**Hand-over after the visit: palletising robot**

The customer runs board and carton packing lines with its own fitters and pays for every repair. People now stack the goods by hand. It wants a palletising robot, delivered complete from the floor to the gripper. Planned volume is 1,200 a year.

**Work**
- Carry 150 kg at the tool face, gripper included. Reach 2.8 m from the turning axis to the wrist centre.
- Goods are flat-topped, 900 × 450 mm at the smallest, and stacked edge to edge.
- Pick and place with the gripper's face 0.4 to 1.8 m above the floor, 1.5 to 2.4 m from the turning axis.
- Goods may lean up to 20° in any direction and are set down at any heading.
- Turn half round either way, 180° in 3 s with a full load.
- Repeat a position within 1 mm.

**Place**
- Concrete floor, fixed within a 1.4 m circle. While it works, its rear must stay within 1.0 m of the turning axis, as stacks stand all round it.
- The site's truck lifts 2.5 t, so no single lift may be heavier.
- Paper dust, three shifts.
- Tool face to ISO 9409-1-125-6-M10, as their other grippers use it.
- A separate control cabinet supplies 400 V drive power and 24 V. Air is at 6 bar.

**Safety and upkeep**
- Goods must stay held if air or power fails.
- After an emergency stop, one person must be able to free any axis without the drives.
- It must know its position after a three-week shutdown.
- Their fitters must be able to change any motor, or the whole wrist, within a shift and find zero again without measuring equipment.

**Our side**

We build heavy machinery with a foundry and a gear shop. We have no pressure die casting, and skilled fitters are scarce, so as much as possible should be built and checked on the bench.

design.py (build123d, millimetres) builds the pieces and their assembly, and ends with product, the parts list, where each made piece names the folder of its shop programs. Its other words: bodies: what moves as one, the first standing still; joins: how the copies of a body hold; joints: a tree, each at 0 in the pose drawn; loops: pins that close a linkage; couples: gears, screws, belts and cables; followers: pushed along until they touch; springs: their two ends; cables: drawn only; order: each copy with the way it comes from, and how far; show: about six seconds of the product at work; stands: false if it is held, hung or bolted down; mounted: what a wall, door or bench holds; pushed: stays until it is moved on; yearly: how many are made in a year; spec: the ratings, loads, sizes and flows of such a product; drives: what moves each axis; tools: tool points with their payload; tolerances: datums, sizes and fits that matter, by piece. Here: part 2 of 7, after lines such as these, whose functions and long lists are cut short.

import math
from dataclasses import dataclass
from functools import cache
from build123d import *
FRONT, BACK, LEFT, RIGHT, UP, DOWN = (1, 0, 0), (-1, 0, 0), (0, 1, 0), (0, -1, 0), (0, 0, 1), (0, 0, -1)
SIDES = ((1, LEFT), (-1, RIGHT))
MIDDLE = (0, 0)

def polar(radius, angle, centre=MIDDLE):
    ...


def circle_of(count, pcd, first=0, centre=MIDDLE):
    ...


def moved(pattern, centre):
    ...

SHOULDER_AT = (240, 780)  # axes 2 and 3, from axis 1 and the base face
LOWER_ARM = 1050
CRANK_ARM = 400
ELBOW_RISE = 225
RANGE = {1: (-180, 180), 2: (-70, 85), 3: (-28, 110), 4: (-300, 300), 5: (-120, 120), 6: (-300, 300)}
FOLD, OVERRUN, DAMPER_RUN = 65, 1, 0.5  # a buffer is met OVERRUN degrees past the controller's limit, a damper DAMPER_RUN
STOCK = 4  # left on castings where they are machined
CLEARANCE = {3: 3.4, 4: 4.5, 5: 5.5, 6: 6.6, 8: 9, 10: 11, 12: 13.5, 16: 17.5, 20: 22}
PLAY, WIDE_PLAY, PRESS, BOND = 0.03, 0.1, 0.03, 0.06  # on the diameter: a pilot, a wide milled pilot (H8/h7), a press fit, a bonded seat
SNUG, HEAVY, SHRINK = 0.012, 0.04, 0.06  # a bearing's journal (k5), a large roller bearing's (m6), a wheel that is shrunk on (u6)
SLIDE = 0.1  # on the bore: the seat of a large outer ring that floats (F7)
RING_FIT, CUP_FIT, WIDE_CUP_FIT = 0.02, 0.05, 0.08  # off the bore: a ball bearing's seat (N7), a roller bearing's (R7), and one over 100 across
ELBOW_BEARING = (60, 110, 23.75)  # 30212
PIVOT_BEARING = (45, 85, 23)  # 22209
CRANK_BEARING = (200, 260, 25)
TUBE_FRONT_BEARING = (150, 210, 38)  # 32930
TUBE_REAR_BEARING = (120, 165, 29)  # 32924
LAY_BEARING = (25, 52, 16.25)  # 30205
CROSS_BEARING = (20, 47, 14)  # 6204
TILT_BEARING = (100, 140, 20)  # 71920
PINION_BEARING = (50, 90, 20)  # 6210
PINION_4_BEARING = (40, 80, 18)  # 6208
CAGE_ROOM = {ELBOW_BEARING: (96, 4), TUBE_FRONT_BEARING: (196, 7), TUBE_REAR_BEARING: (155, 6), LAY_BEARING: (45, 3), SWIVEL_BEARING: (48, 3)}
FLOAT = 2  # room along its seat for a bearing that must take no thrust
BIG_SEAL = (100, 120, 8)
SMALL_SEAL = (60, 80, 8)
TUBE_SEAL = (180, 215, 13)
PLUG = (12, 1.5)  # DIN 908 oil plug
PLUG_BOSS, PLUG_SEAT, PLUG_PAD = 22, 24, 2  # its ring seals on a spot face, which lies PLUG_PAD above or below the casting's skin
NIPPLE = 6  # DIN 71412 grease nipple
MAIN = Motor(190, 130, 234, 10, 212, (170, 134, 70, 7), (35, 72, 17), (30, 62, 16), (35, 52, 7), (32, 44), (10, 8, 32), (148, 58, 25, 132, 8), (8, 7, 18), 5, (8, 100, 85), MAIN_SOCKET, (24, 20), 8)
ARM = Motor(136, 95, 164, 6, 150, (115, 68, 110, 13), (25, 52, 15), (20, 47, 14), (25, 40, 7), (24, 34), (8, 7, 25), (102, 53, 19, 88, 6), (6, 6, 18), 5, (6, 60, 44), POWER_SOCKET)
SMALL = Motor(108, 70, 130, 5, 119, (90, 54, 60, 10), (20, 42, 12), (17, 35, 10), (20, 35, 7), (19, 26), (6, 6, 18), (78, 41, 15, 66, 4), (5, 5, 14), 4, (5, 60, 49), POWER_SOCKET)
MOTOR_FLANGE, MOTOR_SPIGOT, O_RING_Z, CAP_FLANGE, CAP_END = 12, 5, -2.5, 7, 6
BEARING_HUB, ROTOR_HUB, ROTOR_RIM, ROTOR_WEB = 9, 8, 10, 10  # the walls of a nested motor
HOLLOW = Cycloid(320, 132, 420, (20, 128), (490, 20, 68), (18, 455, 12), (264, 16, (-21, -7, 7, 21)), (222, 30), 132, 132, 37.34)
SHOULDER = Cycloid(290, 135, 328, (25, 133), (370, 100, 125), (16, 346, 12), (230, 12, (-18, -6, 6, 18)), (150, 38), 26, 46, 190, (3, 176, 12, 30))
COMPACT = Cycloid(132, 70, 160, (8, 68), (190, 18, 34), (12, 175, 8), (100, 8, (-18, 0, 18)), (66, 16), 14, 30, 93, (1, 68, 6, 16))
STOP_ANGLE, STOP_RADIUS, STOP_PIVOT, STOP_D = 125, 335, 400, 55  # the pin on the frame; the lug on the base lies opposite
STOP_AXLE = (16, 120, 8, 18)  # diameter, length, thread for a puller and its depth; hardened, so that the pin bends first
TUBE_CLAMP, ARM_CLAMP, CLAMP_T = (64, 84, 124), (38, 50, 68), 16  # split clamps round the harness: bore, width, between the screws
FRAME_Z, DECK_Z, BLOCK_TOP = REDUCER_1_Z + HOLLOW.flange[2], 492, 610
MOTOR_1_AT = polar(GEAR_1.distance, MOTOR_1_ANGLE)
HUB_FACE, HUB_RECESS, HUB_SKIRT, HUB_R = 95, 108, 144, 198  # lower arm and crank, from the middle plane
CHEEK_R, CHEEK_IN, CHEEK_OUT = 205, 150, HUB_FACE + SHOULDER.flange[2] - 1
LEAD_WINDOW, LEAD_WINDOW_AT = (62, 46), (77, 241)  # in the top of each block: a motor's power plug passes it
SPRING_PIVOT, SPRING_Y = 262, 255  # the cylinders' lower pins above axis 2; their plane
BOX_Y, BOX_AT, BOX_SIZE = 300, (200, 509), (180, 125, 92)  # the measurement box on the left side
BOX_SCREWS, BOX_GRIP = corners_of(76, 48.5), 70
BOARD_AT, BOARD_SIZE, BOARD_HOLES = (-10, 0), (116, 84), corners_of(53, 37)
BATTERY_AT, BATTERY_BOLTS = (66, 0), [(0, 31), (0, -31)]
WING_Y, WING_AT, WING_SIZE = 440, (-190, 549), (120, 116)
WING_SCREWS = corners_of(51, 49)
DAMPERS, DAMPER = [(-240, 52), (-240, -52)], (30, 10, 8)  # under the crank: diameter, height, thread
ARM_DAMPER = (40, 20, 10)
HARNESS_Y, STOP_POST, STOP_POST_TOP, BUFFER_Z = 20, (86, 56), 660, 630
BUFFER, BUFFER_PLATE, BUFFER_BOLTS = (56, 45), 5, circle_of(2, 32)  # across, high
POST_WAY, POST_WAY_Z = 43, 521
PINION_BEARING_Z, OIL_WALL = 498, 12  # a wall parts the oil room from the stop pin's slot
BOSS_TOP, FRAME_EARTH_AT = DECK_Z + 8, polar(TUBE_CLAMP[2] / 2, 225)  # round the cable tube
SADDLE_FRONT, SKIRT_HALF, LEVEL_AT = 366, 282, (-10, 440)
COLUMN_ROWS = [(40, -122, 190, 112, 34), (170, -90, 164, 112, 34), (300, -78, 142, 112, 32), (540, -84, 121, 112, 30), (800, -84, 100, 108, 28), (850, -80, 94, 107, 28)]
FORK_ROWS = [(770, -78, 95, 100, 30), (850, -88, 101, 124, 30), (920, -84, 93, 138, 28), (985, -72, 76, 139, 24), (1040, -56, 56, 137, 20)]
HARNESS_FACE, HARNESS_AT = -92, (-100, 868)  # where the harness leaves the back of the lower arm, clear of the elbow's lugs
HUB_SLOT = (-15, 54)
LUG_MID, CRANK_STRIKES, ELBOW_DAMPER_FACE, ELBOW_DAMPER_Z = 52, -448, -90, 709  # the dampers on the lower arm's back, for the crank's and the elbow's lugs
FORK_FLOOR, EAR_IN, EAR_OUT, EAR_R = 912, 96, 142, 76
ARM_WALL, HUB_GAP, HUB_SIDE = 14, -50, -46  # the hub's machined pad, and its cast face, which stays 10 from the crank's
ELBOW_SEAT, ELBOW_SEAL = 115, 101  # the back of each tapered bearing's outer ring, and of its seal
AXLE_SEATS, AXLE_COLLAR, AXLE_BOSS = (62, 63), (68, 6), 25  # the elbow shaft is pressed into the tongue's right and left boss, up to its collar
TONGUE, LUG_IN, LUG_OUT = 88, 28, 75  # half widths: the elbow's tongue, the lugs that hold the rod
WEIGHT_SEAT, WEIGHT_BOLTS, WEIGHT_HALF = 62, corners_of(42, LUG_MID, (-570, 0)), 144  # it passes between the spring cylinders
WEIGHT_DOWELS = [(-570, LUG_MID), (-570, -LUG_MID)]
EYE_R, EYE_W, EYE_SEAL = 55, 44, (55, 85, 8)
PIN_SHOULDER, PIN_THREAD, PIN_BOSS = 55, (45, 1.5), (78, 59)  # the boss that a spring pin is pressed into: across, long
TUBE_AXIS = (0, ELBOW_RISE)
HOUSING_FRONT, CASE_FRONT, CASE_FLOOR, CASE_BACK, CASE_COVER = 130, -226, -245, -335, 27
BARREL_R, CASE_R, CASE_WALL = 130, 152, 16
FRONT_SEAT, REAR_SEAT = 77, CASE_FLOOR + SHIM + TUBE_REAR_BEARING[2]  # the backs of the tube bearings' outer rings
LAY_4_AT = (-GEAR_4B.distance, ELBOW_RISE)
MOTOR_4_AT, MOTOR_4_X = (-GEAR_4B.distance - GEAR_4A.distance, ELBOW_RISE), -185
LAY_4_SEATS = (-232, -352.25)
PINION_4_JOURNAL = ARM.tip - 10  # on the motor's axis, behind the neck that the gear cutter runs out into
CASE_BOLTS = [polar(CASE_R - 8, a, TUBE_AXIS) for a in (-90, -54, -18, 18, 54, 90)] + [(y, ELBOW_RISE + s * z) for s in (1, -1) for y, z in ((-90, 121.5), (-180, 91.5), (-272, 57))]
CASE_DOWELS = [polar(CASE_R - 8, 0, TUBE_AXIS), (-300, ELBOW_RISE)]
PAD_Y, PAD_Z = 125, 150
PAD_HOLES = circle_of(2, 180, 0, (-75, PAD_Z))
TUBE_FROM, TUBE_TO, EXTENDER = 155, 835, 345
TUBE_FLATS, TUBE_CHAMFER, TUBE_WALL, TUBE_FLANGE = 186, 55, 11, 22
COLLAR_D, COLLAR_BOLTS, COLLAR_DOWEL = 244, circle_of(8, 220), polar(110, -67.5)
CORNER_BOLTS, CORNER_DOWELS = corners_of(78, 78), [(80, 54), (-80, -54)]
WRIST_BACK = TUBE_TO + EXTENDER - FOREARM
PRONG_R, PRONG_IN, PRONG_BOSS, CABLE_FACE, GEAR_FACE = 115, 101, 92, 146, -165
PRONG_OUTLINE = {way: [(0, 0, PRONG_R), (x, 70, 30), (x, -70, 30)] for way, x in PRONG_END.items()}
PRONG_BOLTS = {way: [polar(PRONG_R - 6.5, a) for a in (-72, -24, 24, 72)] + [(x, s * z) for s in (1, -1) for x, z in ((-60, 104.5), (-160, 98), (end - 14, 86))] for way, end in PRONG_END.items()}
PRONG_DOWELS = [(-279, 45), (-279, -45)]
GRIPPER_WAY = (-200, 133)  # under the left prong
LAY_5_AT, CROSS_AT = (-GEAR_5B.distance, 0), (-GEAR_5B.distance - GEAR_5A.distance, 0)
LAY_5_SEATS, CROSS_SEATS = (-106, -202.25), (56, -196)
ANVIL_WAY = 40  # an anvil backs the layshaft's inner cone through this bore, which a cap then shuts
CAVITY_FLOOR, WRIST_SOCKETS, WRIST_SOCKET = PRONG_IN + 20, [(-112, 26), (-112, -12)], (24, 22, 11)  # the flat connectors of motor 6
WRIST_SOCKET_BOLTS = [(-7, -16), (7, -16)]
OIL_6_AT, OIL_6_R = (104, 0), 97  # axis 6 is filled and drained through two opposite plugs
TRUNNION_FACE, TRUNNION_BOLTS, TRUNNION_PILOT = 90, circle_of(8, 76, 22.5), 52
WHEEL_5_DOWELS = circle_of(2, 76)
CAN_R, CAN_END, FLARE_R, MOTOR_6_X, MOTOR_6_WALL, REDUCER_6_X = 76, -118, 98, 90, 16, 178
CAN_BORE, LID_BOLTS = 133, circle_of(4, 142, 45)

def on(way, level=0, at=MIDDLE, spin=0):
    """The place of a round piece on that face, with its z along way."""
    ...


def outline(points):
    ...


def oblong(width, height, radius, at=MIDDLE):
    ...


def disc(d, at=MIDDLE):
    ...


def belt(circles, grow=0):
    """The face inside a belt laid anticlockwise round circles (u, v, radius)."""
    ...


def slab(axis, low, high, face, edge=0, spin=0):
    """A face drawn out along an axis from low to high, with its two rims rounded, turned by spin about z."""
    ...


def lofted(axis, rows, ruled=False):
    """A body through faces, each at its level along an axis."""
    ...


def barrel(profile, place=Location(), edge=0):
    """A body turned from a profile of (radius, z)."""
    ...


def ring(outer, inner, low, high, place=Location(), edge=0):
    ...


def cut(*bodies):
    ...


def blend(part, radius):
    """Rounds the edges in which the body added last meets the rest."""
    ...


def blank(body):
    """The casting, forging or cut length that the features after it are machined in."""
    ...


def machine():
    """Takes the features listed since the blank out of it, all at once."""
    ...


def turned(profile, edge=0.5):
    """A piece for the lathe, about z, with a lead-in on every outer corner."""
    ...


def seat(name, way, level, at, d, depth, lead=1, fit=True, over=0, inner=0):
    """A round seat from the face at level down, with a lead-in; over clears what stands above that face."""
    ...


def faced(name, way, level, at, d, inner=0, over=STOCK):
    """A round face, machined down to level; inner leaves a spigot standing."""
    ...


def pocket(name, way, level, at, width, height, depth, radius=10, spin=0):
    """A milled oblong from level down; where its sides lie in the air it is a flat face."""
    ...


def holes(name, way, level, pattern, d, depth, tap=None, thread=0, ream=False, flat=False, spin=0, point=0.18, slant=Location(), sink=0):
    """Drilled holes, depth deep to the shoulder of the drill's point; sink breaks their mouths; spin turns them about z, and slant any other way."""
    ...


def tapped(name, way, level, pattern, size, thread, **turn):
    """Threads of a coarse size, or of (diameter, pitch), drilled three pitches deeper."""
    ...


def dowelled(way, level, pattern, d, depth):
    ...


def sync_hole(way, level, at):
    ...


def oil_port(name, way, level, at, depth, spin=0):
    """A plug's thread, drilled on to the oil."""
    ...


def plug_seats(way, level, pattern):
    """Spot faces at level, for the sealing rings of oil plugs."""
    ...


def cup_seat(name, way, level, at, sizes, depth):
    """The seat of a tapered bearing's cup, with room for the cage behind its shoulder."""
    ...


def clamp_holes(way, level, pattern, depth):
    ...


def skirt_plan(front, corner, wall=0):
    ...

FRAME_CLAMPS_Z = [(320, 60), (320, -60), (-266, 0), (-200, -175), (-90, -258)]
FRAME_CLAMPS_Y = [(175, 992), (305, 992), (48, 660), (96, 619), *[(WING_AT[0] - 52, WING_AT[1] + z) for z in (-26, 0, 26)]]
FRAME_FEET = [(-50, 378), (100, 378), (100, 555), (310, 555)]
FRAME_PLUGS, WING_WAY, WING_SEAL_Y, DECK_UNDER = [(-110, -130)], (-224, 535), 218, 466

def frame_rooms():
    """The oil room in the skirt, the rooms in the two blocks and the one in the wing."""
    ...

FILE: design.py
@cache
def frame_casting():
    x, z = SHOULDER_AT
    with BuildPart() as frame:
        add(lofted("Z", [(FRAME_Z + 2, skirt_plan(332, 166)), (DECK_Z, skirt_plan(360, 190))]))
        fillet([e for f in frame.faces().filter_by(Axis.Z) for e in f.edges()], 10)
        add(ring(2 * 250, 0, FRAME_Z - STOCK, FRAME_Z + 20))
        # the saddle: two blocks with the lower arm's scoop between them
        add(slab("X", 20, SADDLE_FRONT, outline([(-215, 450, 60), (302, 450, 16), (286, BLOCK_TOP, 16), (CHEEK_IN + 1, BLOCK_TOP, 14), (CHEEK_IN + 1, DECK_Z + 1, 100),
                                        (-CHEEK_IN - 1, DECK_Z + 1, 100), (-CHEEK_IN - 1, BLOCK_TOP, 14), (-286, BLOCK_TOP, 16), (-298, 500, 60)]), 12))
        cut(lofted("X", [(x, outline([(-reach, 640), (-reach, 570, 40), (-reach + 110, DECK_Z + 2, 90), (40, DECK_Z + 2), (40, 640)])) for x, reach in ((300, 140), (370, 262))]))  # the scoop flares on the crank's side
        for side, way in SIDES:
            cut(ring(2 * CHEEK_R + 2, 0, 0, 100, on(way, side * (CHEEK_OUT - 7), SHOULDER_AT)))
            add(slab("Y", side * (CHEEK_IN + 17), side * (CHEEK_OUT - 5), outline([(24, 580), (326 + side * 26, 580), (380, 700), (48, 790)]), 10))  # web
            add(slab("Y", side * (CHEEK_IN + 18), side * (CHEEK_OUT - 6), belt([(x, z + SPRING_PIVOT, 50), (x, z + 60, 138)]), 10))  # lug for the spring cylinder
            add(barrel([(0, 0), (CHEEK_R, 0, 12), (CHEEK_R, CHEEK_OUT + STOCK - CHEEK_IN), (0, CHEEK_OUT + STOCK - CHEEK_IN)], on(way, side * CHEEK_IN, SHOULDER_AT)))
            add(ring(PIN_BOSS[0], 0, -PIN_BOSS[1], STOCK, on(way, side * CHEEK_OUT, (x, z + SPRING_PIVOT))))
            cut(ring(SHOULDER.spigot - 2 * STOCK, 0, -2, 100, on(way, side * CHEEK_IN, SHOULDER_AT)))
        add(barrel([(0, 440), (112, 440, 20), (114, BLOCK_TOP - 40), (120, BLOCK_TOP - 28), (120, BLOCK_TOP - 3), (114, BLOCK_TOP + STOCK), (0, BLOCK_TOP + STOCK)], on(UP, 0, MOTOR_1_AT)))  # tower of motor 1
        add(slab("Y", 215, WING_Y, oblong(*WING_SIZE, 14, WING_AT), 3))  # wing
        add(slab("Z", FRAME_Z + 8, DECK_Z + 8, oblong(170, 170, 30, (317, 0)), 10, STOP_ANGLE))  # boss of the stop pin
        add(slab("Y", 270, BOX_Y + STOCK, oblong(BOX_SIZE[0] + 4, BOX_SIZE[1] + 4, 20, BOX_AT)))  # pad of the measurement box
        add([barrel([(0, 270), (22, 270), (20, 295), (0, 295)], on(RIGHT, 0, at)) for at in FRAME_FEET])  # it lies on these to be machined
        add(barrel([(0, DECK_Z - 10), (80, DECK_Z - 10), (74, BOSS_TOP + 3, 2), (0, BOSS_TOP + 3)]))
        way_half = POST_WAY / 2
        add(slab("Y", HARNESS_Y - 44, HARNESS_Y + 44, outline([(x - 75, DECK_Z - 8), (x + 69, DECK_Z - 8), (x + 60, 572, 8), (x - 63, 572, 8)]), 5))  # stop post
        add(slab("Z", 560, STOP_POST_TOP, oblong(*STOP_POST, 6, (x, HARNESS_Y)), 3))
        cut(slab("Y", HARNESS_Y - way_half, HARNESS_Y + way_half, outline([(x - 90, POST_WAY_Z - way_half), (x + way_half, POST_WAY_Z - way_half, POST_WAY + way_half), (x + way_half, STOP_POST_TOP + 10), (x - way_half, STOP_POST_TOP + 10),
                                                                           (x - way_half, POST_WAY_Z + way_half, way_half), (x - 90, POST_WAY_Z + way_half)]), 6))
        cut(*frame_rooms())
        for side, way in SIDES:
            cut(slab("Y", side * 60, side * 200, oblong(76, 48, 16, (92, 528))), slab("Z", 540, 620, oblong(*LEAD_WINDOW, 10, (LEAD_WINDOW_AT[0], side * LEAD_WINDOW_AT[1]))),
                ring(PIN_SHOULDER - 2 * STOCK, 0, 140, 240, on(way, 0, (x, z + SPRING_PIVOT))))
        cut(slab("Y", 250, BOX_Y + 10, oblong(88, 56, 10, (BOX_AT[0] + BOARD_AT[0], BOX_AT[1]))))
        cut(slab("Z", FRAME_Z, 474, oblong(STOP_D - 7, 120, 10, (STOP_RADIUS, 0)), 6, STOP_ANGLE))
    return frame.part


@cache
def make_frame():
    x, z = SHOULDER_AT
    with BuildPart() as frame:
        blank(frame_casting())
        clamp_holes(UP, DECK_Z + 3, FRAME_CLAMPS_Z, 160)
        clamp_holes(LEFT, WING_Y + 1, FRAME_CLAMPS_Y, WING_Y + 306)
        faced("reducer face", DOWN, FRAME_Z, MIDDLE, 506)
        seat("reducer pilot", DOWN, FRAME_Z, MIDDLE, HOLLOW.spigot + WIDE_PLAY, 47, lead=2)
        seat("seal seat", DOWN, DECK_UNDER, MIDDLE, BIG_SEAL[1], 18)
        tapped("reducer screws", DOWN, FRAME_Z, HOLLOW.rim, 12, 26)
        faced("motor 1 face", UP, BLOCK_TOP, MOTOR_1_AT, 238)
        seat("motor 1 pilot", UP, BLOCK_TOP, MOTOR_1_AT, MAIN.spigot, 8)
        seat("pinion bearing seat", UP, PINION_BEARING_Z + PINION_BEARING[2] + 2, MOTOR_1_AT, PINION_BEARING[1], PINION_BEARING[2] + 5, lead=0.5, over=1)
        tapped("motor 1 screws", UP, BLOCK_TOP, moved(MAIN.bolts, MOTOR_1_AT), MAIN.bolt, 22)
        plug_seats(UP, DECK_Z - PLUG_PAD, FRAME_PLUGS)
        tapped("oil plug", UP, DECK_Z - PLUG_PAD, FRAME_PLUGS, PLUG, 28)
        faced("seat of the clamp and the earth lug", UP, BOSS_TOP, MIDDLE, 156)
        tapped("clamp and earth screws", UP, BOSS_TOP, [*circle_of(2, TUBE_CLAMP[2]), FRAME_EARTH_AT], 6, 11)
        tapped("dampers", UP, DECK_Z, DAMPERS, DAMPER[2], 22)
        plug_seats(RIGHT, PLUG_PAD - SKIRT_HALF, [LEVEL_AT])
        oil_port("oil level", RIGHT, PLUG_PAD - SKIRT_HALF, LEVEL_AT, 24)
        tapped("harness clamp screws", UP, STOP_POST_TOP, circle_of(2, ARM_CLAMP[2], 0, (x, HARNESS_Y)), 6, 11)
        for way in (FRONT, BACK):
            tapped("buffer screws", way, x + way[0] * STOP_POST[0] / 2, moved(BUFFER_BOLTS, (HARNESS_Y, BUFFER_Z)), 6, 13)
        sync_hole(FRONT, SADDLE_FRONT, (0, 471))
        for side, way in SIDES:
            level = side * CHEEK_OUT
            sync_hole(FRONT, x + CHEEK_R, (side * 176, z))
            faced("cheek", way, level, SHOULDER_AT, 2 * CHEEK_R + 1)
            seat("room for the reducer's flange", way, level, SHOULDER_AT, SHOULDER.flange[0] + 2, CHEEK_OUT - HUB_FACE - SHOULDER.flange[1], fit=False)
            seat("reducer pilot", way, side * (HUB_FACE + SHOULDER.flange[1]), SHOULDER_AT, SHOULDER.spigot + WIDE_PLAY, 47)
            tapped("reducer screws", way, side * (HUB_FACE + SHOULDER.flange[1]), moved(SHOULDER.rim, SHOULDER_AT), 12, 32)
            faced("pin boss", way, level, (x, z + SPRING_PIVOT), PIN_BOSS[0] + 8)
            seat("seat of the spring pin", way, level, (x, z + SPRING_PIVOT), PIN_SHOULDER, PIN_BOSS[1] + 1)
        pocket("pad of the measurement box", LEFT, BOX_Y + STOCK + 1, BOX_AT, BOX_SIZE[0] + 30, BOX_SIZE[1] + 30, STOCK + 1)
        tapped("box screws", LEFT, BOX_Y, moved(BOX_SCREWS, BOX_AT), 6, 14)
        tapped("board standoffs", LEFT, BOX_Y, moved(moved(BOARD_HOLES, BOARD_AT), BOX_AT), 3, 8)
        tapped("battery screws", LEFT, BOX_Y, moved(moved(BATTERY_BOLTS, BATTERY_AT), BOX_AT), 4, 10)
        tapped("lid screws", LEFT, WING_Y, moved(WING_SCREWS, WING_AT), 5, 12)
        holes("way of the brake leads", LEFT, 260, [WING_WAY], 18, 50, point=0.3)
        pocket("slot of the stop pin", DOWN, FRAME_Z + 7, (STOP_RADIUS, 0), STOP_D + 1, 128, STOP_PIVOT + 42 - FRAME_Z - 7, 10, STOP_ANGLE)
        holes("axle of the stop pin", FRONT, 402, [(0, STOP_PIVOT)], STOP_AXLE[0], STOP_AXLE[1] + 1, ream=True, spin=STOP_ANGLE, point=0.3)
        machine()
    return frame.part


# ================================================================ lower arm
def column_section(row, wall=0):
    _, back, front, half, radius = row
    return oblong(front - back - 2 * wall, 2 * (half - wall), radius - wall, ((front + back) / 2, 0))


def hub_room(grow=0):
    """The room that the crank's hub takes out of the lower arm's right side."""
    return barrel([(0, -grow), (HUB_R + 8 + grow, -grow, 20), (HUB_R + 85 + grow, 75), (0, 75)], on(RIGHT, HUB_SIDE))


def slot_end(side, *points):
    """Points (x, z) past a buffer of the stop post, as they lie in the lower arm when it meets that buffer; side is 1 for the front one."""
    angle = RANGE[2][side > 0] + side * OVERRUN
    return [(p.X, p.Z) for p in ((Rot(0, -angle, 0) * Pos(side * (STOP_POST[0] / 2 + BUFFER[1] + x), 0, z)).position for x, z in points)]


CRANK_STOP, CRANK_STOP_FACE = Rot(0, FOLD + DAMPER_RUN, 0), WEIGHT_SEAT + STOCK + ARM_DAMPER[1]
CRANK_DAMPERS, ELBOW_DAMPERS = [(CRANK_STRIKES, side * LUG_MID) for side, _ in SIDES], [(side * LUG_MID, ELBOW_DAMPER_Z) for side, _ in SIDES]


@cache
def lower_arm_casting():
    elbow = (0, LOWER_ARM)
    with BuildPart() as room:
        add(lofted("Z", [(row[0], column_section(row, ARM_WALL)) for row in COLUMN_ROWS]))
        add(lofted("Z", [(COLUMN_ROWS[-1][0] - 30, column_section(COLUMN_ROWS[-1], ARM_WALL + 1)), (FORK_FLOOR - 20, oblong(134, 214, 20, (6, 0)))]))
        cut(hub_room(ARM_WALL + 2), ring(2 * HUB_R, 0, 0, 80, on(LEFT, 54)))
    with BuildPart() as arm:
        add(lofted("Z", [(row[0], column_section(row)) for row in COLUMN_ROWS]))
        cut(hub_room(0.5))
        add(barrel([(0, HUB_GAP - STOCK), (143, HUB_GAP - STOCK), (147, HUB_SIDE, 3), (HUB_R, HUB_SIDE, 14), (HUB_R, HUB_SKIRT, 10), (0, HUB_SKIRT)], on(LEFT)))
        with BuildPart(mode=Mode.PRIVATE) as fork:
            add(lofted("Z", [(z, oblong(front - back, 2 * half, radius, ((front + back) / 2, 0))) for z, back, front, half, radius in FORK_ROWS]))
            add(slab("Y", -EAR_OUT - 1, EAR_OUT + 1, belt([(*elbow, EAR_R), (4, FORK_FLOOR + 30, 66)]), 12))
            cut(slab("X", -110, 130, oblong(2 * EAR_IN, 400, 30, (0, FORK_FLOOR + 200))))
        add(fork.part)
        for side, way in SIDES:
            add(ring(128, 0, -20, STOCK, on(way, side * EAR_OUT, elbow)))
            cut(ring(AXLE_COLLAR[0] - 2, 0, 0, 80, on(way, side * (EAR_IN - 10), elbow)))
        add(slab("X", -20, 7, oblong(112, 150, 55), 5).moved(Pos(120.5, 0, 552) * Rot(0, -4.8, 0)))  # oval pad for the maker's name
        add(slab("X", HARNESS_FACE, HARNESS_FACE + 32, oblong(66, 92, 20, HARNESS_AT), 3))  # pad of the harness's clamp
        pad = barrel([(0, -40), (25, -40), (22, 0, 2), (0, 0)])
        add([CRANK_STOP * on(DOWN, CRANK_STOP_FACE, at) * pad for at in CRANK_DAMPERS] + [ring(44, 0, -14, 0, on(BACK, ELBOW_DAMPER_FACE, at)) for at in ELBOW_DAMPERS])
        cut(barrel([(0, HUB_FACE + STOCK), (SHOULDER.carrier / 2 - STOCK, HUB_FACE + STOCK), (SHOULDER.carrier / 2 - STOCK, HUB_RECESS), (168, HUB_RECESS, 3), (170, HUB_SKIRT + 1), (0, HUB_SKIRT + 1)], on(LEFT)))
        cut(barrel([(0, HUB_GAP - 10), (123, HUB_GAP - 10), (123, -16, 4), (174, -16, 14), (174, 55, 14), (0, 55)], on(LEFT)))
        cut(room.part)
        add([slab("Y", HUB_SLOT[0] - 4, HUB_SLOT[1] + 4, outline([(*p, 4) for p in slot_end(side, (-5, -114), (-5, -176), (22, -162), (34, -108))])) for side in (1, -1)])  # the slot's ends strike the buffers
        cut(slab("Y", *HUB_SLOT, outline([*slot_end(1, (0, -100), (0, -280)), (280, -280), (-280, -280), *slot_end(-1, (0, -280), (0, -100))]), 6))
        high = HARNESS_AT
        cut(slab("Z", high[1] - 21, high[1] + 21, belt([(-130, high[0], 21), (-66, high[0], 21), (-10, -50, 30)]), 12))
        cut(slab("Z", high[1] - 34, high[1] + 23, oblong(70, 68, 24, (-26, high[0] + 19)), 12))  # room for the harness's bend
        cut(slab("Z", FORK_FLOOR - 40, FORK_FLOOR + 10, oblong(96, 110, 30, (0, 0))))  # a hand threads the harness through this
    return arm.part


LOWER_ARM_CLAMPS = [polar(184, 200), polar(184, 340), (30, 470), (10, 740), (-30, 935), (45, 935)]


@cache
def make_lower_arm():
    with BuildPart() as arm:
        blank(lower_arm_casting())
        clamp_holes(LEFT, HUB_SKIRT + 2, LOWER_ARM_CLAMPS, 2 * HUB_SKIRT + 4)
        seat("reducer pilot", LEFT, HUB_RECESS, MIDDLE, SHOULDER.carrier + WIDE_PLAY, HUB_RECESS - HUB_FACE)
        tapped("reducer screws", LEFT, HUB_FACE, SHOULDER.posts, 12, 28)
        faced("bearing face", RIGHT, HUB_GAP, MIDDLE, 300)
        # Each reducer locates its own link along axis 2, so this bearing's outer ring slides
        seat("crank bearing seat", RIGHT, HUB_GAP, MIDDLE, CRANK_BEARING[1] + SLIDE, CRANK_BEARING[2] + FLOAT)
        for side, way in SIDES:
            faced("ear", way, side * EAR_OUT, (0, LOWER_ARM), 136)
            cup_seat("elbow bearing seat", way, side * EAR_OUT, (0, LOWER_ARM), ELBOW_BEARING, EAR_OUT - ELBOW_SEAT)
            mouth = ELBOW_SEAT - CAGE_ROOM[ELBOW_BEARING][1]
            seat("seal seat", way, side * mouth, (0, LOWER_ARM), SMALL_SEAL[1], mouth - ELBOW_SEAL)
            seat("way for the elbow shaft", way, side * ELBOW_SEAL, (0, LOWER_ARM), AXLE_COLLAR[0] + 6, ELBOW_SEAL - EAR_IN + 1, lead=0, fit=False)
        tapped("clamp screws", BACK, HARNESS_FACE, circle_of(2, ARM_CLAMP[2], 90, HARNESS_AT), 6, 11)
        tapped("crank's dampers", DOWN, CRANK_STOP_FACE, CRANK_DAMPERS, ARM_DAMPER[2], 21, slant=CRANK_STOP)
        tapped("elbow's dampers", BACK, ELBOW_DAMPER_FACE, ELBOW_DAMPERS, ARM_DAMPER[2], 21)
        dowelled(LEFT, HUB_FACE, SHOULDER.dowels, SHOULDER.pins[2], SHOULDER.pins[3] / 2 + 1)
        sync_hole(FRONT, HUB_R, (HUB_SKIRT - 22, 0))
        machine()
    return arm.part


# ================================================================ crank, counterweight and parallel rod
def sole(x):
    """The point (x, z) of the crank's sole that lies x in front of the deck's dampers when it meets them, flat."""
    p = (Rot(0, DAMPER_RUN - RANGE[3][0], 0) * Pos(DAMPERS[0][0] + x - SHOULDER_AT[0], 0, DECK_Z + DAMPER[1] - SHOULDER_AT[1])).position
    return p.X, p.Z


@cache
def crank_casting():
    with BuildPart() as arm:
        add(slab("Y", -150, 100, outline([(-100, 110), (-218, -32, 70), (-CRANK_ARM, WEIGHT_SEAT + STOCK, 80), (-640, WEIGHT_SEAT + STOCK, 8), (*sole(-97), 14), (*sole(28), 150), (-430, -66, 60), (-358, -48, 70), (-220, -122, 200), (-100, -160)])))  # hollowed to clear the harness
        add(slab("Z", -200, 200, outline([(-90, -138), (-90, -57), (-228, -57, 120), (-335, LUG_OUT, 60), (-660, LUG_OUT), (-660, -LUG_OUT), (-370, -LUG_OUT, 100), (-230, -138, 150)])), mode=Mode.INTERSECT)
    with BuildPart() as crank:
        add(barrel([(0, -HUB_GAP + 6), (HUB_R, -HUB_GAP + 6, 12), (HUB_R, HUB_SKIRT, 10), (0, HUB_SKIRT)], on(RIGHT)))
        add(arm.part)
        add(ring(CRANK_BEARING[0] + 24, CRANK_BEARING[0] - 40, HUB_GAP - 10, HUB_GAP + CRANK_BEARING[2] + STOCK, on(LEFT)))
        add(ring(92, 0, -LUG_OUT - STOCK, LUG_OUT + STOCK, on(LEFT, 0, (-CRANK_ARM, 0))))
        cut(barrel([(0, HUB_FACE + STOCK), (SHOULDER.carrier / 2 - STOCK, HUB_FACE + STOCK), (SHOULDER.carrier / 2 - STOCK, HUB_RECESS), (168, HUB_RECESS, 3), (170, HUB_SKIRT + 1), (0, HUB_SKIRT + 1)], on(RIGHT)))
        cut(slab("Y", -LUG_IN, LUG_IN, outline([(-265, 110), (-265, 25), (-330, -30, 40), (-340, -150), (-700, -150), (-700, 110)])))  # slot for the rod
        cut(slab("Z", -220, -42, outline([(-158, -98, 9), (-158, -76, 9), (-226, -76, 30), (-296, 8, 10), (-346, 8, 10), (-346, -50, 20), (-240, -116, 40), (-190, -98, 30)]), 8))  # the arm is cored from below
    return crank.part


CRANK_CLAMPS = [polar(184, 90), polar(184, 270), polar(184, 20), (-500, 12), (-570, 24)]


def rod_lugs(at):
    """The seats of a rod shaft in a pair of lugs."""
    for side, way in SIDES:
        faced("rod lug", way, side * LUG_OUT, at, 96, over=9)
        seat("rod shaft", way, side * LUG_OUT, at, PIN_SHOULDER, LUG_OUT - LUG_IN + 1)


@cache
def make_crank():
    with BuildPart() as crank:
        blank(crank_casting())
        clamp_holes(RIGHT, -HUB_SKIRT - 2, CRANK_CLAMPS, 230)
        seat("reducer pilot", RIGHT, -HUB_RECESS, MIDDLE, SHOULDER.carrier + WIDE_PLAY, HUB_RECESS - HUB_FACE)
        tapped("reducer screws", RIGHT, -HUB_FACE, SHOULDER.posts, 12, 28)
        faced("end of the journal", LEFT, HUB_GAP + CRANK_BEARING[2], MIDDLE, 240)
        seat("bearing journal", LEFT, HUB_GAP + CRANK_BEARING[2], MIDDLE, 246, CRANK_BEARING[2], lead=0, inner=CRANK_BEARING[0] + HEAVY)
        rod_lugs((-CRANK_ARM, 0))
        for side, way in SIDES:
            pocket("seat of the counterweight", way, side * (LUG_OUT + 1), (-570, WEIGHT_SEAT + 13), 190, 26, LUG_OUT - LUG_IN + 2)
        tapped("counterweight screws", UP, WEIGHT_SEAT, WEIGHT_BOLTS, 20, 52)  # the rear pair runs through
        dowelled(UP, WEIGHT_SEAT, WEIGHT_DOWELS, 12, 16)
        dowelled(RIGHT, -HUB_FACE, SHOULDER.dowels, SHOULDER.pins[2], SHOULDER.pins[3] / 2 + 1)
        sync_hole(FRONT, HUB_R, (22 - HUB_SKIRT, 0))
        machine()
    return crank.part


@cache
def counterweight_casting():
    horn = [(-575, 146, 10), (-855, 210, 10), (-870, 126, 60), (-1025, 0, 40), (-1070, -100, 40), (-1020, -190, 10), (-930, -36, 30), (-720, 0, 60), (-670, 76, 20), (-575, 76, 8)]
    middle = [(-504, WEIGHT_SEAT - STOCK, 8), (-504, 116, 12), (-545, 134, 30), (-850, 134, 120), (-1100, -20, 80), (-1110, -130, 60), (-1046, -196, 40), (-790, -162, 40), (-664, WEIGHT_SEAT - STOCK)]
    with BuildPart() as core:
        add(slab("Y", -132, 132, outline(middle), 9))
        add(slab("Z", -220, 200, outline([(-400, -140), (-400, 140), (-1030, 140), (-1150, 0, 160), (-1030, -140)])), mode=Mode.INTERSECT)
    with BuildPart() as weight:
        add([core.part, *[slab("Y", side * (WEIGHT_HALF - 60), side * WEIGHT_HALF, outline(horn), 5) for side, _ in SIDES]])
        cut(slab("Y", -LUG_IN - 2, LUG_IN + 2, outline([(-470, 0), (-660, 2), (-980, 80), (-980, 280), (-470, 280)])))  # slot for the rod
        cut(slab("Y", -20, 20, outline([(-690, -38, 20), (-900, 12, 40), (-1060, -50, 40), (-1060, -240), (-690, -240)]), 10))  # cored from below
    return weight.part


WEIGHT_CLAMPS = [(-530, 110), (-555, 110), (-530, -110), (-555, -110), (-650, 72), (-650, -72)]
WEIGHT_GRIP = 38  # the heads lie sunk, clear of the lower arm


@cache
def make_counterweight():
    with BuildPart() as weight:
        blank(counterweight_casting())
        clamp_holes(UP, 146, WEIGHT_CLAMPS, 94)
        pocket("seat", DOWN, WEIGHT_SEAT - STOCK - 1, (-570, 0), 160, 2 * LUG_OUT + 26, STOCK + 1)
        holes("counterbores", UP, 144, WEIGHT_BOLTS, 33, 144 - WEIGHT_SEAT - WEIGHT_GRIP, flat=True)
        holes("screw holes", UP, WEIGHT_SEAT + WEIGHT_GRIP, WEIGHT_BOLTS, CLEARANCE[20], WEIGHT_GRIP)
        dowelled(DOWN, WEIGHT_SEAT, WEIGHT_DOWELS, 12, 16)
        machine()
    return weight.part


ROD_BOW = (84, 360)  # it bows round the lower arm's hub
ROD_NIPPLES, EYE_NIPPLE = [Rot(0, 25, 0), Pos(0, 0, LOWER_ARM) * Rot(0, -25, 0)], Rot(0, 45, 0)  # each feeds the groove of a pivot bearing
ROD_CLAMPS = [(-18, 80), (-44, 190), (-25, 860), (-11, 970)]

@cache
def rod_casting():
    with BuildPart() as rod:
        half = EYE_W / 2 + STOCK
        for z in (0, LOWER_ARM):
            add(barrel([(0, -half), (EYE_R + 1, -half, 5), (EYE_R + 3, 0), (EYE_R + 1, half, 5), (0, half)], on(LEFT, 0, (0, z))))
        add(slab("Y", -20, 20, outline([(36, 10), (28 - ROD_BOW[0], ROD_BOW[1], 700), (30, LOWER_ARM - 10), (-34, LOWER_ARM - 10), (-38 - ROD_BOW[0], ROD_BOW[1], 760), (-30, 10)]), 8))
        cut(*[ring(PIVOT_BEARING[1] - 13, 0, -half, half, on(LEFT, 0, (0, z))) for z in (0, LOWER_ARM)])
    return rod.part


def eye_seats(at):
    """The seats of a spherical roller bearing and its two seals in an eye."""
    for side, way in SIDES:
        faced("eye", way, side * EYE_W / 2, at, 2 * EYE_R + 8)
    seat("bearing seat", LEFT, EYE_W / 2, at, PIVOT_BEARING[1] - CUP_FIT, (EYE_W + PIVOT_BEARING[2]) / 2)
    seat("shoulder", LEFT, -PIVOT_BEARING[2] / 2, at, PIVOT_BEARING[1] - 7, 4, lead=0, fit=False)
    seat("seal seat", RIGHT, -EYE_W / 2, at, PIVOT_BEARING[1] - CUP_FIT, EYE_SEAL[2])


@cache
def make_parallel_rod():
    with BuildPart() as rod:
        blank(rod_casting())
        clamp_holes(LEFT, 21, ROD_CLAMPS, 42)
        for z in (0, LOWER_ARM):
            eye_seats((0, z))
        for slant in ROD_NIPPLES:
            tapped("grease nipple", BACK, -EYE_R - 3, [MIDDLE], NIPPLE, 14, slant=slant)
        machine()
    return rod.part


# ================================================================ elbow housing and axis 4
CASE_OUTLINE = [(*TUBE_AXIS, CASE_R), (*MOTOR_4_AT, 78)]
CASE_ROOM = [(*TUBE_AXIS, CASE_R - CASE_WALL), (*MOTOR_4_AT, 50)]
HOUSING_CLAMPS = [(112, 86), (-112, 86), (-200, ELBOW_RISE + 108), (-200, ELBOW_RISE - 108)]
CLAMP_LUG_X = -296  # the lugs for these screws are as thick as the case's wall, so that they freeze with it


@cache
def elbow_housing_casting():
    front, axis = HOUSING_FRONT + STOCK, on(FRONT, 0, TUBE_AXIS)
    with BuildPart() as housing:
        add(barrel([(0, CASE_FLOOR), (BARREL_R + 14, CASE_FLOOR), (BARREL_R + 14, CASE_FRONT + 2), (BARREL_R + 1, CASE_FRONT + 22, 25), (BARREL_R, 58, 20), (BARREL_R + 8, 72, 12), (BARREL_R + 8, front, 6), (0, front)], axis))
        add(slab("X", CASE_BACK - STOCK - 14, CASE_FRONT, belt(CASE_OUTLINE), 12))
        cut(slab("X", CASE_BACK - 40, CASE_BACK - STOCK, belt(CASE_OUTLINE, 5)))
        add(slab("Y", -TONGUE - 2, TONGUE + 2, belt([(0, 0, 72), (50, 150, 50), (-110, 150, 50)]), 10))  # tongue
        blend(housing, 8)
        add(ring(100, 0, -TONGUE - STOCK, TONGUE + STOCK, on(LEFT)))
        lugs = outline([(-40, 140), (-40, 30), (-165, 44, 150), (-310, -24, 200), (-CRANK_ARM - 54, -76, 50), (-CRANK_ARM - 54, 54, 50), (CASE_BACK - 2, 60, 10), (CASE_BACK + 14, 140)])
        add(slab("Y", -LUG_OUT, LUG_OUT, lugs, 8))
        add(ring(92, 0, -LUG_OUT - STOCK, LUG_OUT + STOCK, on(LEFT, 0, (-CRANK_ARM, 0))))
        cut(slab("Y", -LUG_IN, LUG_IN, outline([(-90, -90), (-90, 66, 20), (-480, 66), (-480, -90)])))
        add(slab("X", -190, 40, oblong(2 * PAD_Y, 46, 10, (0, PAD_Z)), 8))  # pads for equipment along both sides
        add(slab("X", CASE_FRONT - 10, MOTOR_4_X + STOCK, oblong(ARM.body + 2, ARM.body + 2, 26, MOTOR_4_AT)))
        add(ring(84, 0, CASE_FRONT - 10, CASE_FRONT + 8, on(FRONT, 0, LAY_4_AT)))
        for y, z in HOUSING_CLAMPS:
            add(slab("X", CLAMP_LUG_X, CLAMP_LUG_X + CASE_WALL, belt([(y, z, 13), (0.8 * y, ELBOW_RISE + 0.75 * (z - ELBOW_RISE), 24)]), 4))
        # the rooms inside
        cut(slab("X", CASE_BACK - 30, CASE_FLOOR, belt(CASE_ROOM), 4))
        cut(barrel([(0, CASE_FLOOR - 1), (75, CASE_FLOOR - 1), (75, REAR_SEAT + 18, 6), (114, REAR_SEAT + 30, 14), (114, FRONT_SEAT - 30, 14), (96, FRONT_SEAT - 16, 6), (96, FRONT_SEAT + STOCK), (101, FRONT_SEAT + STOCK),
                    (101, front + 1), (0, front + 1)], axis))
        cut(ring(PINION_4_BEARING[1] - 2 * STOCK, 0, CASE_FLOOR - 1, MOTOR_4_X + 10, on(FRONT, 0, MOTOR_4_AT)))
        with BuildPart(mode=Mode.SUBTRACT):
            add(slab("Y", -58, 58, outline([(50, -14, 30), (62, 88, 10), (-226, 88, 6), (-226, 60), (-90, 60), (-30, -52, 40)]), 4))
            cut(*[barrel([(0, AXLE_BOSS), (42, AXLE_BOSS, 4), (45, 60), (0, 60)], on(way)) for _, way in SIDES], *[slab("Y", side * LUG_IN, side * 60, outline([(-70, -70), (-70, 62), (-150, 62), (-150, 130), (-270, 130), (-270, -70)])) for side, _ in SIDES])
        cut(ring(AXLE_SEATS[0] - 2 * STOCK, 0, -TONGUE - 10, TONGUE + 10, on(LEFT)))
    return housing.part


@cache
def make_elbow_housing():
    with BuildPart() as housing:
        blank(elbow_housing_casting())
        clamp_holes(BACK, CLAMP_LUG_X - 1, HOUSING_CLAMPS, CASE_WALL + 2)
        pocket("face of the gear case", BACK, CASE_BACK - STOCK - 1, (-80, ELBOW_RISE + 4), 490, 2 * CASE_R + 14, STOCK + 1, 40)
        cup_seat("rear bearing seat", BACK, CASE_FLOOR, TUBE_AXIS, TUBE_REAR_BEARING, REAR_SEAT - CASE_FLOOR)
        cup_seat("layshaft bearing seat", BACK, CASE_FLOOR, LAY_4_AT, LAY_BEARING, LAY_4_SEATS[0] - CASE_FLOOR)
        tapped("cover screws", BACK, CASE_BACK, CASE_BOLTS, 6, 16)
        dowelled(BACK, CASE_BACK, CASE_DOWELS, 6, 12)
        faced("front face", FRONT, HOUSING_FRONT, TUBE_AXIS, 2 * BARREL_R + 24)
        seat("seal seat", FRONT, HOUSING_FRONT, TUBE_AXIS, TUBE_SEAL[1], TUBE_SEAL[2])
        cup_seat("front bearing seat", FRONT, HOUSING_FRONT - TUBE_SEAL[2], TUBE_AXIS, TUBE_FRONT_BEARING, HOUSING_FRONT - TUBE_SEAL[2] - FRONT_SEAT)
        pocket("motor face", FRONT, MOTOR_4_X + STOCK + 1, MOTOR_4_AT, ARM.body + 6, ARM.body + 6, STOCK + 1, 26)
        seat("motor pilot", FRONT, MOTOR_4_X, MOTOR_4_AT, ARM.spigot, 8)
        seat("pinion bearing seat", FRONT, MOTOR_4_X - 8, MOTOR_4_AT, PINION_4_BEARING[1], FLOAT - PINION_4_JOURNAL - 8)
        tapped("motor screws", FRONT, MOTOR_4_X, moved(ARM.bolts, MOTOR_4_AT), ARM.bolt, 16)
        for side, way in SIDES:
            faced("tongue", way, side * TONGUE, MIDDLE, 104)
        seat("left seat of the elbow shaft", LEFT, TONGUE, MIDDLE, AXLE_SEATS[1], TONGUE - AXLE_BOSS + 1)
        seat("right seat of the elbow shaft", LEFT, 1 - AXLE_BOSS, MIDDLE, AXLE_SEATS[0], TONGUE - AXLE_BOSS + 2, lead=0)
        holes("spot faces for equipment", LEFT, PAD_Y + 1, PAD_HOLES, 20, 3, flat=True)
        tapped("for equipment", LEFT, PAD_Y - 2, PAD_HOLES, 10, 16)
        rod_lugs((-CRANK_ARM, 0))
        sync_hole(UP, ELBOW_RISE + BARREL_R + 8, (HOUSING_FRONT - 20, 0))
        machine()
    return housing.part


def octagon(flats):
    half, edge = flats / 2, flats / 2 - TUBE_CHAMFER * flats / TUBE_FLATS
    return outline([(*p, 10) for p in ((half, -edge), (half, edge), (edge, half), (-edge, half), (-half, edge), (-half, -edge), (-edge, -half), (edge, -half))])


def square_flange(low, high):
    return slab("X", low, high, oblong(TUBE_FLATS + 2, TUBE_FLATS + 2, 16))


@cache
def arm_tube_casting():
    with BuildPart() as tube:
        add(lofted("X", [(TUBE_FROM, octagon(TUBE_FLATS + 6)), (TUBE_TO, octagon(TUBE_FLATS))]))
        add(ring(COLLAR_D, 0, TUBE_FROM - 5 - STOCK, TUBE_FROM + 18 + 2, on(FRONT)))
        add(square_flange(TUBE_TO - TUBE_FLANGE, TUBE_TO + STOCK))
        cut(lofted("X", [(TUBE_FROM + 50, octagon(TUBE_FLATS + 6 - 2 * TUBE_WALL)), (TUBE_TO + 10, octagon(TUBE_FLATS - 2 * TUBE_WALL))]))
        cut(barrel([(0, TUBE_FROM - 20), (58, TUBE_FROM - 20), (58, TUBE_FROM + 20, 10), (80, TUBE_FROM + 52), (0, TUBE_FROM + 52)], on(FRONT)))
    return tube.part


@cache
def make_arm_tube():
    with BuildPart() as tube:
        blank(arm_tube_casting())
        faced("end of the pilot", BACK, TUBE_FROM - 5, MIDDLE, COLLAR_D + 6)
        seat("pilot", BACK, TUBE_FROM - 5, MIDDLE, COLLAR_D + 6, 5, lead=0, inner=150 - WIDE_PLAY)
        faced("front face", FRONT, TUBE_TO, MIDDLE, 262)
        seat("seat of the screw heads", BACK, TUBE_FROM + 18, MIDDLE, 262, 4, lead=0, fit=False, inner=201)
        holes("collar screws", BACK, TUBE_FROM, COLLAR_BOLTS, CLEARANCE[12], 18)
        tapped("extender screws", FRONT, TUBE_TO, CORNER_BOLTS, 12, TUBE_FLANGE + 4)
        dowelled(FRONT, TUBE_TO, CORNER_DOWELS, 10, 14)
        dowelled(BACK, TUBE_FROM, [COLLAR_DOWEL], 10, 13)
        sync_hole(UP, TUBE_FLATS / 2 + 3, (TUBE_FROM + 32, 0))
        machine()
    return tube.part


@cache
def extender_casting():
    with BuildPart() as tube:
        add(slab("X", 0, EXTENDER, octagon(TUBE_FLATS)))
        add([square_flange(-STOCK, TUBE_FLANGE + 2), square_flange(EXTENDER - TUBE_FLANGE - 2, EXTENDER + STOCK)])
        cut(slab("X", -10, EXTENDER + 10, octagon(TUBE_FLATS - 2 * TUBE_WALL)))
    return tube.part


@cache
def make_extender():
    with BuildPart() as tube:
        blank(extender_casting())
        for level, way in ((0, BACK), (EXTENDER, FRONT)):
            faced("end face", way, level, MIDDLE, 262)
            seat("seat of the screw heads", way, level - way[0] * TUBE_FLANGE, MIDDLE, 262, 4, lead=0, fit=False, inner=201)
            holes("corner screws", way, level, CORNER_BOLTS, CLEARANCE[12], TUBE_FLANGE)
            dowelled(way, level, CORNER_DOWELS, 10, 14)
        seat("room for the motor's flange", FRONT, EXTENDER, MIDDLE, ARM.flange + 4, TUBE_FLANGE, lead=0, fit=False)
        machine()
    return tube.part


# ================================================================ wrist
GEAR_ROOM = [(0, 0, 102), (*LAY_5_AT, 92), (*CROSS_AT, 50)]
NECK_CLAMPS, NECK_CLAMP_SEAT = [(-302, 76), (-302, -76)], 20  # on the sloping neck, each starts on a flat seat that is level with the flange's side
WRIST_CLAMPS = [(-326, 65.5), (-326, -65.5), *NECK_CLAMPS]


@cache
def wrist_fork_casting():
    back = WRIST_BACK - STOCK
    with BuildPart() as fork:
        add(slab("X", back, WRIST_BACK + TUBE_FLANGE + 4, oblong(TUBE_FLATS + 2, TUBE_FLATS + 2, 16)))
        add(lofted("X", [(WRIST_BACK + TUBE_FLANGE, oblong(184, 184, 16)), (-256, oblong(276, 188, 34, (-6, 0)))]))
        cut(*[ring(NECK_CLAMP_SEAT, 0, 0, 40, on(way, side * (TUBE_FLATS / 2 + 1), at)) for side, way in SIDES for at in NECK_CLAMPS])
        with BuildPart(mode=Mode.PRIVATE) as prongs:
            add([slab("Y", GEAR_FACE - STOCK, CABLE_FACE + STOCK, belt(PRONG_OUTLINE[LEFT], -0.5)), slab("Y", GEAR_FACE - STOCK - 1, -70, belt(PRONG_OUTLINE[RIGHT]))])
            cut(slab("Y", -PRONG_IN, PRONG_IN, outline([(130, 130), (-196, 130), (-143, 46, 30), (-158, 0, 80), (-143, -46, 30), (-196, -130), (130, -130)])))  # the tilting housing's room
            for side, way in SIDES:
                add(barrel([(0, PRONG_BOSS), (80, PRONG_BOSS, 3), (90, PRONG_IN + 1), (0, PRONG_IN + 1)], on(way)))
            add(barrel([(0, PRONG_BOSS + 2), (30, PRONG_BOSS + 2, 3), (36, PRONG_IN + 1), (0, PRONG_IN + 1)], on(RIGHT, 0, LAY_5_AT)))  # behind the layshaft's bearing
        add(prongs.part)
        # the rooms inside
        cut(slab("Y", GEAR_FACE - 30, -PRONG_IN - 19, belt([GEAR_ROOM[0], GEAR_ROOM[1]]), 3), slab("Y", GEAR_FACE - 30, -PRONG_IN - 19, belt([(*LAY_5_AT, 84), GEAR_ROOM[2]]), 2))
        cut(barrel([(0, -46), (26, -46, 5), (30, -24, 10), (49, -4, 10), (49, 130), (0, 130)], on(RIGHT, 0, CROSS_AT)))
        cut(ring(50, 0, back - 1, CROSS_AT[0] - 10, on(FRONT)), slab("Z", -62, 62, outline([(-312, 50, 14), (-312, -70, 14), (-262, -100, 20), (-190, -100, 14), (-190, 40, 14), (-262, 40, 10), (-268, 50, 4)]), 8))
        cut(slab("Y", CAVITY_FLOOR, CABLE_FACE + 30, belt(PRONG_OUTLINE[LEFT], -14), 3))
        cut(slab("Y", 78, CABLE_FACE, oblong(76, 100, 20, (-213, 0))))
        cut(slab("Z", -40, 40, outline([(back - 1, 69), (-290, 69, 30), (-240, 100), (-240, 128), (-256, 120), (-304, 83, 30), (back - 1, 83)])))  # the cables' way past the motor
        for side, way in SIDES:
            cut(ring(BIG_SEAL[1] - 2 * STOCK, 0, PRONG_BOSS - 5, 130, on(way)))
    return fork.part


@cache
def make_wrist_fork():
    with BuildPart() as fork:
        blank(wrist_fork_casting())
        clamp_holes(LEFT, 125, WRIST_CLAMPS, 260)
        pocket("rear face", BACK, WRIST_BACK - STOCK - 1, MIDDLE, 220, 196, STOCK + 1)
        seat("motor pilot", BACK, WRIST_BACK, MIDDLE, ARM.spigot, 8)
        tapped("motor screws", BACK, WRIST_BACK, ARM.bolts, ARM.bolt, 16)
        tapped("extender screws", BACK, WRIST_BACK, CORNER_BOLTS, 12, 21)
        dowelled(BACK, WRIST_BACK, CORNER_DOWELS, 10, 14)
        for (side, way), level in zip(SIDES, (CABLE_FACE, GEAR_FACE)):
            pocket("cover face", way, level + side * (STOCK + 2), (-88, 0), 420, 250, STOCK + 2)
            seat("tilt bearing seat", way, side * (PRONG_IN + 20), MIDDLE, TILT_BEARING[1] - RING_FIT, TILT_BEARING[2], over=1)
            seat("seal seat", way, side * PRONG_IN, MIDDLE, BIG_SEAL[1], PRONG_IN - PRONG_BOSS + 1, lead=0.5)
            tapped("cover screws", way, level, PRONG_BOLTS[way], 6, 14)
        cup_seat("layshaft bearing seat", RIGHT, -PRONG_IN - 19, LAY_5_AT, LAY_BEARING, PRONG_IN + 19 + LAY_5_SEATS[0])
        seat("way for the anvil", RIGHT, LAY_5_SEATS[0] + CAGE_ROOM[LAY_BEARING][1], LAY_5_AT, ANVIL_WAY, 10, lead=0)
        seat("cross shaft bearing seat", LEFT, 78, CROSS_AT, CROSS_BEARING[1] - RING_FIT, 78 - CROSS_SEATS[0])
        seat("way for the cross shaft", LEFT, CROSS_SEATS[0], CROSS_AT, 40, 14, lead=0, fit=False)
        dowelled(RIGHT, GEAR_FACE, PRONG_DOWELS, 6, 12)
        holes("way of the gripper's lines", DOWN, -110, [GRIPPER_WAY], 20, 30)
        tapped("connector screws", LEFT, CAVITY_FLOOR, [p for at in WRIST_SOCKETS for p in moved(WRIST_SOCKET_BOLTS, at)], 3, 7)
        sync_hole(UP, PRONG_R - 0.5, (0, PRONG_IN + 10))
        machine()
    return fork.part


@cache
def tilting_housing_casting():
    face, floor = REDUCER_6_X - COMPACT.flange[2], MOTOR_6_X + MOTOR_6_WALL
    with BuildPart() as housing:
        add(barrel([(0, CAN_END - STOCK), (CAN_R, CAN_END - STOCK), (CAN_R + 1, 76, 30), (FLARE_R, 114, 26), (FLARE_R, face + STOCK), (0, face + STOCK)], on(FRONT)))
        add(slab("Y", -TRUNNION_FACE - STOCK, TRUNNION_FACE + STOCK, disc(116)))
        blend(housing, 5)
        add(slab("Z", -OIL_6_R - PLUG_PAD, OIL_6_R + PLUG_PAD, disc(PLUG_BOSS, OIL_6_AT)))  # bosses of the oil plugs
        cut(barrel([(0, CAN_END - 10), (CAN_BORE / 2 - 3, CAN_END - 10), (CAN_BORE / 2 - 3, MOTOR_6_X - STOCK), (31, MOTOR_6_X - STOCK), (31, floor + STOCK), (76, floor + STOCK), (76, face + 10), (0, face + 10)], on(FRONT)))
        cut(ring(44, 0, 0, 120, on(LEFT)))
    return housing.part


@cache
def make_tilting_housing():
    face = REDUCER_6_X - COMPACT.flange[2]
    with BuildPart() as housing:
        blank(tilting_housing_casting())
        faced("reducer face", FRONT, face, MIDDLE, 2 * FLARE_R + 6)
        seat("reducer pilot", FRONT, face, MIDDLE, COMPACT.spigot + WIDE_PLAY, face - MOTOR_6_X - MOTOR_6_WALL)
        seat("motor pilot", FRONT, MOTOR_6_X + MOTOR_6_WALL, MIDDLE, SMALL.spigot, MOTOR_6_WALL + 6, lead=0)
        faced("lid face", BACK, CAN_END, MIDDLE, 2 * CAN_R + 6)
        seat("can and motor face", BACK, CAN_END, MIDDLE, CAN_BORE, MOTOR_6_X - CAN_END, lead=0.5)
        seat("lead-in for the O-ring", BACK, MOTOR_6_X, MIDDLE, SMALL.spigot - 1, 2, lead=1.5, fit=False)
        tapped("reducer screws", FRONT, face, COMPACT.rim, 8, 18)
        tapped("motor screws", BACK, MOTOR_6_X, SMALL.bolts, SMALL.bolt, 10)
        tapped("lid screws", BACK, CAN_END, LID_BOLTS, 5, 12)
        for side, way in SIDES:
            faced("trunnion face", way, side * TRUNNION_FACE, MIDDLE, 120)
            seat("trunnion pilot", way, side * TRUNNION_FACE, MIDDLE, TRUNNION_PILOT, 6)
            tapped("trunnion screws", way, side * TRUNNION_FACE, TRUNNION_BOLTS, 10, 17)
        dowelled(RIGHT, -TRUNNION_FACE, WHEEL_5_DOWELS, 8, 11)
        for way in (UP, DOWN):
            plug_seats(way, way[2] * OIL_6_R, [OIL_6_AT])
            oil_port("oil plug", way, way[2] * OIL_6_R, OIL_6_AT, 30)
        sync_hole(UP, 58, (0, TRUNNION_FACE - 7))
        sync_hole(UP, FLARE_R, (face - 10, 0))
        machine()
    return housing.part


# ================================================================ motors
def winding_room(m):
    """The trough that is cast round the front bearing's hub; it stays 2 clear of the end winding."""
    hub, rim, floor = m.front[1] / 2 + BEARING_HUB, m.stator[0] / 2 - 3, m.stack_from - m.stator[3] - 2
    return barrel([(hub, m.wall + 3), (hub + 1, floor, 3), (rim, floor, 3), (rim, m.length + 3), (hub, m.length + 3)])


@cache
def motor_housing_blank(m):
    r, flange = m.body / 2 + 3, m.flange / 2 + 3
    with BuildPart() as casting:
        add(barrel([(m.seal[1] / 2 - 3, -MOTOR_SPIGOT - 3), (m.spigot / 2 + 3, -MOTOR_SPIGOT - 3), (m.spigot / 2 + 4, -3, 2), (flange, -3), (flange - 0.5, MOTOR_FLANGE + 3), (r + 0.5, MOTOR_FLANGE + 3, 3), (r, m.length + 3),
                    (m.stator[0] / 2 - 5.5, m.length + 3), (m.stator[0] / 2 - 5.5, m.wall + 3, 3), (m.seal[1] / 2 - 3, m.wall + 3)]))
        add(slab("Z", -20, m.length + 20, oblong(m.body + 9, m.body + 9, 0)), mode=Mode.INTERSECT)
        if m.nest:
            cut(winding_room(m))
    return casting.part


def square_off(m):
    """Four flats make the motor's flange square."""
    for way in (FRONT, BACK, LEFT, RIGHT):
        pocket("flat of the flange", DOWN, -1, (way[0] * (m.body / 2 + 13), way[1] * (m.body / 2 + 13)), *((24, m.flange - 20) if way[0] else (m.flange - 20, 24)), MOTOR_FLANGE + 2)


@cache
def make_motor_housing(m):
    bore, pilot, floor = m.stator[0] / 2 + BOND / 2, m.spigot / 2 - PLAY / 2, m.o_ring[0] / 2
    low, high, ring_seat = O_RING_Z - 1, O_RING_Z + 1, (m.front[1] - RING_FIT) / 2
    shoulder = [] if m.nest else [(bore - 3, m.stack_from), (bore - 3, m.wall)]
    with BuildPart() as housing:
        turned([(m.seal[1] / 2, -MOTOR_SPIGOT), (pilot, -MOTOR_SPIGOT), (pilot, low, 0), (floor, low), (floor, high), (pilot, high, 0), (pilot, 0), (m.flange / 2, 0), (m.flange / 2, MOTOR_FLANGE), (m.body / 2, MOTOR_FLANGE),
                (m.body / 2, m.length), (bore, m.length), (bore, m.stack_from), *shoulder, (ring_seat, m.wall), (ring_seat, 3), (m.seal[1] / 2, 3)])
        if m.nest:
            cut(winding_room(m))
        holes("flange screws", DOWN, 0, m.bolts, CLEARANCE[m.bolt], MOTOR_FLANGE)
        tapped("cap screws", UP, m.length, m.cap_bolts, m.cap_screw, 14)
        square_off(m)
        machine()
    return housing.part


def key_places(m):
    return m.tip + 3 + m.key[2] / 2, m.disc_from + 3 + m.brake_key[2] / 2
